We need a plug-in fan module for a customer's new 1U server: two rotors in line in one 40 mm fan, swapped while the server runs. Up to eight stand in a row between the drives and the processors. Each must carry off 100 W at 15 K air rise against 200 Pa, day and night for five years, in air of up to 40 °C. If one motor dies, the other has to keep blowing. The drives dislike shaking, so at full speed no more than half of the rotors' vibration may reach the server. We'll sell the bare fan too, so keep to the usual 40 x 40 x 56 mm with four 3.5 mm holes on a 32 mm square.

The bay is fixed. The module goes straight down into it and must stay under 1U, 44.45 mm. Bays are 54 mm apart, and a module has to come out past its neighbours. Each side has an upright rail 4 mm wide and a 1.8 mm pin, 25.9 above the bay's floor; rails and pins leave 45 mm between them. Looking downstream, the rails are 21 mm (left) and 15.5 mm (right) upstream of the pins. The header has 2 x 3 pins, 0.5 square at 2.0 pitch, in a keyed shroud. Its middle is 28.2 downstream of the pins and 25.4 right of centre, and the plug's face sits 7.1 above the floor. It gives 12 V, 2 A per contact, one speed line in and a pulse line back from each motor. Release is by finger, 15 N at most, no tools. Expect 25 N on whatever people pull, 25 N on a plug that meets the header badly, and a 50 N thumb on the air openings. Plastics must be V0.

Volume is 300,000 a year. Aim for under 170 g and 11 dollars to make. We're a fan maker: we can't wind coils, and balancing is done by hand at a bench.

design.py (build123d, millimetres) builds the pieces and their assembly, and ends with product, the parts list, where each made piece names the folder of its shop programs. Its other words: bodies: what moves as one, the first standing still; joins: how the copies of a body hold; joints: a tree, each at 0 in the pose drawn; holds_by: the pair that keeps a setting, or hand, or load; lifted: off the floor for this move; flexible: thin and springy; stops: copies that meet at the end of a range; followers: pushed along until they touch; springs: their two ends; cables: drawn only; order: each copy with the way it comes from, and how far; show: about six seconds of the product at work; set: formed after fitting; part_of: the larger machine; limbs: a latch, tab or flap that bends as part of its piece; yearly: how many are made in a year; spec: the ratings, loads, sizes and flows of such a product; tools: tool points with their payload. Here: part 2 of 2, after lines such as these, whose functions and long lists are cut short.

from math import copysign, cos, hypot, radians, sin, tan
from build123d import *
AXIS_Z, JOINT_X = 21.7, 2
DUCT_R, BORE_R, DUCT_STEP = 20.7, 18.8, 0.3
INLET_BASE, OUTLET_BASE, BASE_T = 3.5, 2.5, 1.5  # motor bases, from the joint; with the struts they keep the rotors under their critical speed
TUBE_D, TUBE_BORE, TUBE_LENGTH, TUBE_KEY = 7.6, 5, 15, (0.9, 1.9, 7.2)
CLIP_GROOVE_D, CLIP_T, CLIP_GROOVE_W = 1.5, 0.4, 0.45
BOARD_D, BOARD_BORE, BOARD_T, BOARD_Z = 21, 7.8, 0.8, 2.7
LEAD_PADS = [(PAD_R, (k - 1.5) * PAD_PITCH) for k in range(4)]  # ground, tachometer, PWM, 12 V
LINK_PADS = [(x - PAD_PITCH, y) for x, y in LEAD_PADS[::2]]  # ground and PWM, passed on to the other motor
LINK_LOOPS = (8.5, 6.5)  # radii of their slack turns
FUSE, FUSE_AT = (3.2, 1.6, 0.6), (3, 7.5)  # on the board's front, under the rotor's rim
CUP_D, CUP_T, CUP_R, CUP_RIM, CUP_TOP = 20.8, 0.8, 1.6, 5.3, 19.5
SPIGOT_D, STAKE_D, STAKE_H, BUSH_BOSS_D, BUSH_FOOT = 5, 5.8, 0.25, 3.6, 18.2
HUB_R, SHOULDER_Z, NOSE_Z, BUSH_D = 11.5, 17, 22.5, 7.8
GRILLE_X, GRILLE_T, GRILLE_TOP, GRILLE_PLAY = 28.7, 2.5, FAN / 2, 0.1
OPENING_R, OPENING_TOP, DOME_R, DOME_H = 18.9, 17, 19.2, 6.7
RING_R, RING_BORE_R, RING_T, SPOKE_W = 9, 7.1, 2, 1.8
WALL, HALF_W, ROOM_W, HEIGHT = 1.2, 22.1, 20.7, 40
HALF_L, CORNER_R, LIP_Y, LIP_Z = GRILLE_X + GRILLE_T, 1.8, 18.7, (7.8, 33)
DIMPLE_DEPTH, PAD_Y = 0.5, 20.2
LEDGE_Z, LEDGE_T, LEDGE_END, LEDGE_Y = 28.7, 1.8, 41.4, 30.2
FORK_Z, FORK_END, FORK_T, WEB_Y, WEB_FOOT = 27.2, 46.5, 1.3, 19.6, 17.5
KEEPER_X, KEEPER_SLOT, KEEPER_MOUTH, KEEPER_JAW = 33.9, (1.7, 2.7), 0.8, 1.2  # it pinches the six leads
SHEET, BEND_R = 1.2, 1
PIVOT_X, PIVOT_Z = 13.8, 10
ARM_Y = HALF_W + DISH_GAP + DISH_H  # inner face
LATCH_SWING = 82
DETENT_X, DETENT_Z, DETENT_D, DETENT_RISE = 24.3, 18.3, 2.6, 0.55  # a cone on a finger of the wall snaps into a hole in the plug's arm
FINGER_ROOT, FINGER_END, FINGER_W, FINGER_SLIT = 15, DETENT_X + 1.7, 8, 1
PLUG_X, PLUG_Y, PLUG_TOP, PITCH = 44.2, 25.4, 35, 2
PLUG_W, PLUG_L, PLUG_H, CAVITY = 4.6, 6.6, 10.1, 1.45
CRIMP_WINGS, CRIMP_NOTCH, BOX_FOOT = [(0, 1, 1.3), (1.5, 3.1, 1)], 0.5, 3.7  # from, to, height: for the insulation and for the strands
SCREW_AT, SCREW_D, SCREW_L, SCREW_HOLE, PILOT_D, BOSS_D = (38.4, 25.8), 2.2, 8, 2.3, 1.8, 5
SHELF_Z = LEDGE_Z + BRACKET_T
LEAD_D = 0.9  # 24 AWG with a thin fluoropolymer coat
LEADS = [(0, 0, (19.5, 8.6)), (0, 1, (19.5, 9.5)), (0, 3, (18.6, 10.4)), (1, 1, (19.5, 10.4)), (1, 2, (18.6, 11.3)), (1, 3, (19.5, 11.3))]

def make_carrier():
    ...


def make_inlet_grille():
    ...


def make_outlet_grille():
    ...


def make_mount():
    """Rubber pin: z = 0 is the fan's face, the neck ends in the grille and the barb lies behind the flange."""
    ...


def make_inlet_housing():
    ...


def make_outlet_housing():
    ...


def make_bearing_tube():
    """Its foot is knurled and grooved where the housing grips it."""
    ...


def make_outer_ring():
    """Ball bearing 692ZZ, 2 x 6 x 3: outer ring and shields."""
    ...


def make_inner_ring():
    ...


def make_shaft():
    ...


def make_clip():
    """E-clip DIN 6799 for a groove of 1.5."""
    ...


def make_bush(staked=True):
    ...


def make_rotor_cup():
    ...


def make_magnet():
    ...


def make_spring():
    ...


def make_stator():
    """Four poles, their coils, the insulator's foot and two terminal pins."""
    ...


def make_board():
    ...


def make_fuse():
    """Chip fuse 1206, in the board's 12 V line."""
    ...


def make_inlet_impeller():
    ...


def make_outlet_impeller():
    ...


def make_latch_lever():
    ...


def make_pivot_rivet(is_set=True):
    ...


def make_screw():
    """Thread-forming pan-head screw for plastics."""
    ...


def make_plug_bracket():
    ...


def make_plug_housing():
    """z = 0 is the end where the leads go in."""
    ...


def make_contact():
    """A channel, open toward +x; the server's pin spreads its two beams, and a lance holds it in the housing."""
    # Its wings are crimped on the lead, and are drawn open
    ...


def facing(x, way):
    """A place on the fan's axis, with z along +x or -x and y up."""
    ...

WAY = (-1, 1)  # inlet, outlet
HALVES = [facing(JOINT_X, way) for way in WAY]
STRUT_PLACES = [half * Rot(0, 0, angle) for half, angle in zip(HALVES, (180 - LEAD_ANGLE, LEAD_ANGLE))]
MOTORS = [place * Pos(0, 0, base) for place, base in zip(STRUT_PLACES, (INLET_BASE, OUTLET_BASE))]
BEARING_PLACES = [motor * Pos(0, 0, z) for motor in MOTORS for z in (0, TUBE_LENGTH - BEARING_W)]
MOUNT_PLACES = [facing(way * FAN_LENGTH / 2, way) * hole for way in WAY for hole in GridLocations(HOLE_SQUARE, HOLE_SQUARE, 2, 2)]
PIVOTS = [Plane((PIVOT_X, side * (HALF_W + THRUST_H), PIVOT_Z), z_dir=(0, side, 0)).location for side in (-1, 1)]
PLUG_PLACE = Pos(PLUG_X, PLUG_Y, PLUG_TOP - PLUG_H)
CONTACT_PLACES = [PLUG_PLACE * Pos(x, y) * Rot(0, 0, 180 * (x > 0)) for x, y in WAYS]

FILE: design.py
if __name__ == "__main__":
    tube, outer_ring, inner_ring, shaft, clip, bush = make_bearing_tube(), make_outer_ring(), make_inner_ring(), make_shaft(), make_clip(), make_bush()
    cup, magnet, spring, stator, board, mount = make_rotor_cup(), make_magnet(), make_spring(), make_stator(), make_board(), make_mount()
    pivot_rivet, contact, fuse = make_pivot_rivet(), make_contact(), make_fuse()
    assembly = Compound(children=[
        Location() * make_carrier(),  # Carrier-1
        Location() * make_latch_lever(),  # Latch lever-1
        *[place * pivot_rivet for place in PIVOTS],  # Pivot rivet
        Location() * make_plug_bracket(),  # Plug bracket-1
        Pos(*SCREW_AT, SHELF_Z) * make_screw(),  # Bracket screw-1
        PLUG_PLACE * make_plug_housing(),  # Plug housing-1
        *[place * contact for place in CONTACT_PLACES],  # Contact
        facing(-GRILLE_X, -1) * make_inlet_grille(),  # Inlet grille-1
        facing(GRILLE_X, 1) * make_outlet_grille(),  # Outlet grille-1
        *[place * mount for place in MOUNT_PLACES],  # Rubber mount
        HALVES[0] * make_inlet_housing(),  # Inlet housing-1
        HALVES[1] * make_outlet_housing(),  # Outlet housing-1
        *[motor * tube for motor in MOTORS],  # Bearing tube
        *[motor * Pos(0, 0, BOARD_Z) * board for motor in MOTORS],  # Driver board
        *[motor * Pos(*FUSE_AT, BOARD_Z + BOARD_T) * fuse for motor in MOTORS],  # Fuse
        *[motor * stator for motor in MOTORS],  # Stator
        *[place * outer_ring for place in BEARING_PLACES],  # Bearing outer ring
        *[place * inner_ring for place in BEARING_PLACES],  # Bearing inner ring
        *[motor * shaft for motor in MOTORS],  # Shaft
        *[motor * Pos(0, 0, -CLIP_T) * clip for motor in MOTORS],  # E-clip
        *[motor * Pos(0, 0, TUBE_LENGTH) * spring for motor in MOTORS],  # Preload spring
        *[motor * bush for motor in MOTORS],  # Bush
        *[motor * cup for motor in MOTORS],  # Rotor cup
        *[motor * Pos(0, 0, CUP_RIM) * magnet for motor in MOTORS],  # Ring magnet
        MOTORS[0] * make_inlet_impeller(),  # Inlet impeller-1
        MOTORS[1] * make_outlet_impeller(),  # Outlet impeller-1
    ])


def at(place, *point):
    return list((place * Pos(*point)).position)


def wire(*through):
    return {"d": LEAD_D, "finish": "black plastic", "through": [["frame", list(point), list(way)] for point, way in through]}


def lead(way):
    """From a board's pad along the strut and the duct, down through the keeper, and in a slack loop to its contact."""
    (motor, pad, (y, z)), (column, row) = LEADS[way], divmod(way, 3)
    strut, back, end = STRUT_PLACES[motor], (-WAY[motor], 0, 0), at(CONTACT_PLACES[way], 0, 0, CRIMP_WINGS[1][1])
    across, deep, out = (pad // 2 - 0.5) * LEAD_D, (0.5 + pad % 2) * LEAD_D, Plane(strut).x_dir
    kept, low = (KEEPER_X + (0.5 - column) * KEEPER_SLOT[0] / 2, PLUG_Y + (row - 1) * LEAD_D), WEB_FOOT - column * LEAD_D
    return wire((at(MOTORS[motor], *LEAD_PADS[pad], BOARD_Z), back), (at(MOTORS[motor], *LEAD_PADS[pad], 0), back),
                (at(strut, HUB_R - 1.5, across, deep), out), (at(strut, DUCT_R - 0.5, across, deep), out),
                ((JOINT_X + 6, y, AXIS_Z + z), (1, 0, 0)), ((HALF_L, y, AXIS_Z + z), (1, 0, 0)), ((kept[0], HALF_W, AXIS_Z + z), (0, 1, 0)),
                ((*kept, LEDGE_Z), (0, 0, -1)), ((*kept, low + 4), (0, 0, -1)), ((SCREW_AT[0], end[1], low), (1, 0, 0)),
                ((*end[:2], PLUG_TOP - PLUG_H - 1), (0, 0, 1)), (end, (0, 0, 1)))


def link(pad, radius):
    """From board to board, in a slack turn round the hollow between the motors' bases, so that it can be soldered with the halves lying open."""
    ends = [(at(motor, *pad, z), (1, 0, 0)) for motor, z in ((MOTORS[0], BOARD_Z), (MOTORS[0], 0), (MOTORS[1], 0), (MOTORS[1], BOARD_Z))]
    way, middle = -copysign(1, pad[1]), (OUTLET_BASE - INLET_BASE) / 2
    turns = [STRUT_PLACES[1] * Rot(0, 0, way * angle) for angle in range(60, 360, 60)]
    return wire(*ends[:2], *[(at(turn, radius, 0, middle), Plane(turn).y_dir * way) for turn in turns], *ends[2:])


def rotor(n, impeller):
    return [impeller, *[f"{name}-{n}" for name in ("Shaft", "Bush", "Rotor cup", "Ring magnet", "Preload spring", "E-clip")], f"Bearing inner ring-{2 * n - 1}", f"Bearing inner ring-{2 * n}"]


def motor_joins(n, end):
    return [[f"{end} housing-1", f"Bearing tube-{n}", "overmould"], [f"Stator-{n}", f"Bearing tube-{n}", "glue"], [f"Stator-{n}", f"Driver board-{n}", "solder"], [f"Fuse-{n}", f"Driver board-{n}", "solder"],
            [f"Bush-{n}", f"Rotor cup-{n}", "stake"], [f"Shaft-{n}", f"Bush-{n}", "press"],
            [f"{end} impeller-1", f"Rotor cup-{n}", "overmould"], [f"{end} impeller-1", f"Bush-{n}", "overmould"],
            [f"Ring magnet-{n}", f"Rotor cup-{n}", "glue"], [f"E-clip-{n}", f"Shaft-{n}", "snap"],
            *[[f"Bearing outer ring-{k}", f"Bearing tube-{n}", "press"] for k in (2 * n - 1, 2 * n)]]


def half_steps(n, end):
    front, back = [WAY[n - 1], 0, 0], [-WAY[n - 1], 0, 0]
    put = lambda way, travel, *names: {"put": list(names), "from": way, "travel": travel}
    return {"group": f"{end} half", "steps": [
        {"put": [f"Bearing tube-{n}"]}, put(back, 20, f"{end} housing-1"),
        {"group": f"{end} stator", "steps": [{"put": [f"Driver board-{n}"]}, put(front, 10, f"Fuse-{n}"), put(front, 10, f"Stator-{n}")]}, put(front, 35, f"@{end} stator"),
        put(back, 20, f"Bearing outer ring-{2 * n - 1}", f"Bearing inner ring-{2 * n - 1}"), put(front, 20, f"Bearing outer ring-{2 * n}", f"Bearing inner ring-{2 * n}"),
        {"group": f"{end} rotor", "steps": [{"put": [f"Rotor cup-{n}"]}, put(front, 10, f"Bush-{n}"), put(front, 20, f"{end} impeller-1"),
                                            put(back, 30, f"Shaft-{n}"), put(back, 25, f"Ring magnet-{n}"), put(back, 25, f"Preload spring-{n}")]},
        put(front, 35, f"@{end} rotor"),
        {"put": [f"E-clip-{n}"], "path": [list(Plane(MOTORS[n - 1]).x_dir * -3.5), [20 * back[0], 0, 0]]}]}


CARRIER_PLASTIC, FAN_PLASTIC = dict(material="PC-ABS V0", finish="#232326 plastic"), dict(material="PBT-GF30 V0", finish="#2e2d2c plastic")
BEARING = "ball bearing 692ZZ 2 x 6 x 3"
product = {
    "name": "Dual-rotor hot-plug server fan module",
    "yearly": 300000,
    "part_of": "1U rack server",

    "pieces": {
        "Carrier": {"folder": "carrier", **CARRIER_PLASTIC},
        "Inlet grille": {"folder": "inlet_grille", **CARRIER_PLASTIC},
        "Outlet grille": {"folder": "outlet_grille", **CARRIER_PLASTIC},
        "Inlet housing": {"folder": "inlet_housing", **FAN_PLASTIC},
        "Outlet housing": {"folder": "outlet_housing", **FAN_PLASTIC},
        "Inlet impeller": {"folder": "inlet_impeller", **FAN_PLASTIC},
        "Outlet impeller": {"folder": "outlet_impeller", **FAN_PLASTIC},
        "Rubber mount": {"folder": "rubber_mount", "material": "rubber EPDM", "finish": "black rubber"},
        "Latch lever": {"folder": "latch_lever", "material": "structural steel S355", "finish": "black paint"},
        "Pivot rivet": {"folder": "pivot_rivet", "material": "cold-heading steel C10C", "finish": "zinc steel", "set": True},
        "Plug bracket": {"folder": "plug_bracket", "material": "stainless steel 430", "finish": "stainless steel"},
        "Plug housing": {"folder": "plug_housing", "material": "PA6 V0", "finish": "black plastic"},
        "Contact": {"folder": "contact", "material": "phosphor bronze", "finish": "gold", "flexible": True},
        "Bearing tube": {"folder": "bearing_tube", "material": "brass C360", "finish": "brass"},
        "Shaft": {"folder": "shaft", "material": "stainless steel 420", "finish": "stainless steel"},
        "Bush": {"folder": "bush", "material": "brass C260", "finish": "brass", "set": True},
        "Rotor cup": {"folder": "rotor_cup", "material": "steel DC01", "finish": "zinc steel"},
        "Preload spring": {"folder": "preload_spring", "material": "spring steel", "finish": "steel"},
        "Driver board": {"folder": "driver_board", "material": "FR4", "finish": "green"},
        "Stator": {"bought": "wound 4-pole stator 16.3 x 8 with tapered pole shoes and V0 insulators, motor of fan 40 x 56 12 V 11 W 28 CFM 250 Pa", "material": "copper", "finish": "copper", "grams": 9},
        "Fuse": {"bought": "chip fuse 1206 1.5 A slow", "material": "FR4", "finish": "dark grey", "grams": 0.01},
        "Ring magnet": {"bought": "bonded ferrite ring magnet 19.1 x 17 x 11.8, 4 poles", "material": "bonded ferrite", "finish": "dark grey", "grams": 2.7},
        "Bearing outer ring": {"bought": BEARING, "material": "steel", "finish": "steel", "grams": 0.3},
        "Bearing inner ring": {"bought": BEARING, "material": "steel", "finish": "steel", "grams": 0.1},
        "E-clip": {"bought": "DIN6799 1.5"},
        "Bracket screw": {"bought": "TAPPING 2.2x8"},
    },
    "bodies": {"frame": ["Carrier-1"], "inlet rotor": rotor(1, "Inlet impeller-1"), "outlet rotor": rotor(2, "Outlet impeller-1"), "lever": ["Latch lever-1"]},
    # The plug floats, shut in between the carrier's fork and the bracket, and so has no join
    "joins": [*motor_joins(1, "Inlet"), *motor_joins(2, "Outlet"),
              ["Inlet housing-1", "Outlet housing-1", "snap"],
              *[[f"Rubber mount-{k + 1}", f"{('Inlet', 'Outlet')[k // 4]} housing-1", "snap"] for k in range(8)],
              ["Inlet grille-1", "Carrier-1", "snap"], ["Outlet grille-1", "Carrier-1", "snap"],
              ["Pivot rivet-1", "Carrier-1", "stake"], ["Pivot rivet-2", "Carrier-1", "stake"],  # hollow tails, rolled over
              *[[f"Contact-{k + 1}", "Plug housing-1", "snap"] for k in range(6)]],
    "joints": [
        {"name": "inlet spin", "type": "hinge", "on": "frame", "moves": "inlet rotor", "at": at(MOTORS[0], 0, 0, 0), "axis": [-1, 0, 0]},
        {"name": "outlet spin", "type": "hinge", "on": "frame", "moves": "outlet rotor", "at": at(MOTORS[1], 0, 0, 0), "axis": [1, 0, 0]},
        {"name": "latch", "type": "hinge", "on": "frame", "moves": "lever", "at": [PIVOT_X, 0, PIVOT_Z], "axis": [0, 1, 0], "range": [0, LATCH_SWING],
         "holds_by": ["Carrier-1", "Latch lever-1"], "lifted": True}],
    "limbs": [{"name": "detent", "of": "Carrier-1", "box": [[FINGER_ROOT, PAD_Y, DETENT_Z - (FINGER_W + FINGER_SLIT) / 2], [FINGER_END + FINGER_SLIT / 2, ARM_Y + SHEET, DETENT_Z + (FINGER_W + FINGER_SLIT) / 2]],
               "at": [FINGER_ROOT, (PAD_Y + HALF_W) / 2, DETENT_Z], "axis": [0, 0, -1], "range": [0, 4]}],
    "followers": [{"joint": "detent", "between": ["detent", "Latch lever-1"], "toward": -1}],
    "stops": [{"joint": "latch", "at": angle, "between": ["Latch lever-1", "Carrier-1"]} for angle in (0, LATCH_SWING)],
    "springs": [{"copy": f"Preload spring-{k + 1}", "from": [body, at(MOTORS[k], 0, 0, TUBE_LENGTH)], "to": [body, at(MOTORS[k], 0, 0, BUSH_FOOT)]} for k, body in enumerate(("inlet rotor", "outlet rotor"))],
    "cables": [*map(lead, range(len(LEADS))), *map(link, LINK_PADS, LINK_LOOPS)],
    "order": [
        {"put": ["Carrier-1"]},
        {"put": ["Latch lever-1"], "from": [0, 0, -1], "travel": 30},
        {"put": ["Pivot rivet-1"], "from": [0, -1, 0], "travel": 10}, {"put": ["Pivot rivet-2"], "from": [0, 1, 0], "travel": 10},
        {"group": "fan", "steps": [
            half_steps(1, "Inlet"), {"put": ["@Inlet half"]},
            half_steps(2, "Outlet"), {"put": ["@Outlet half"], "from": [1, 0, 0], "travel": 20},
            {"put": [f"Rubber mount-{k}" for k in range(1, 5)], "from": [-1, 0, 0], "travel": 15},
            {"put": [f"Rubber mount-{k}" for k in range(5, 9)], "from": [1, 0, 0], "travel": 15},
            {"put": ["Inlet grille-1"], "from": [-1, 0, 0], "travel": 10}, {"put": ["Outlet grille-1"], "from": [1, 0, 0], "travel": 10}]},
        {"put": ["@fan"], "from": [0, 0, 1], "travel": 45},
        # The contacts already hang on the fan's leads when they go in
        {"group": "plug", "steps": [{"put": ["Plug housing-1"]}, {"put": [f"Contact-{k}" for k in range(1, 7)], "from": [0, 0, -1], "travel": 12}]},
        {"put": ["@plug"], "from": [1, 0, 0], "travel": 15},
        {"put": ["Plug bracket-1"], "from": [0, 0, 1], "travel": 25}, {"put": ["Bracket screw-1"], "from": [0, 0, 1], "travel": 20}],
    "show": [{"move": {"inlet spin": 1440, "outlet spin": 1080}, "seconds": 3.5, "steady": True},
             {"move": {"latch": 80}, "seconds": 1.3}, {"move": {"latch": 0}, "seconds": 1.2}],
    "spec": {"volts": 12, "watts": 22,
             # A finger on the latch; a plug that meets its header askew; a thumb on the grille. All are brief
             "loads": [{"joint": "latch", "newtons": 25}, {"on": "Plug housing-1", "newtons": 25, "way": [0, 0, -1], "at": [PLUG_X, PLUG_Y, PLUG_TOP]},
                       {"on": "Inlet grille-1", "newtons": 50, "way": [1, 0, 0], "at": [-GRILLE_X - DOME_H, 0, AXIS_Z + RING_BORE_R]}],
             "mates": [["Inlet housing-1", "fan 40"]],
             "swap": {"pull": [0, 0, -1], "grip": "Latch lever-1", "release": "latch", "tools": False},
             "air": {"in": [-1, 0, 0], "watts": 100, "rise": 15}},
}
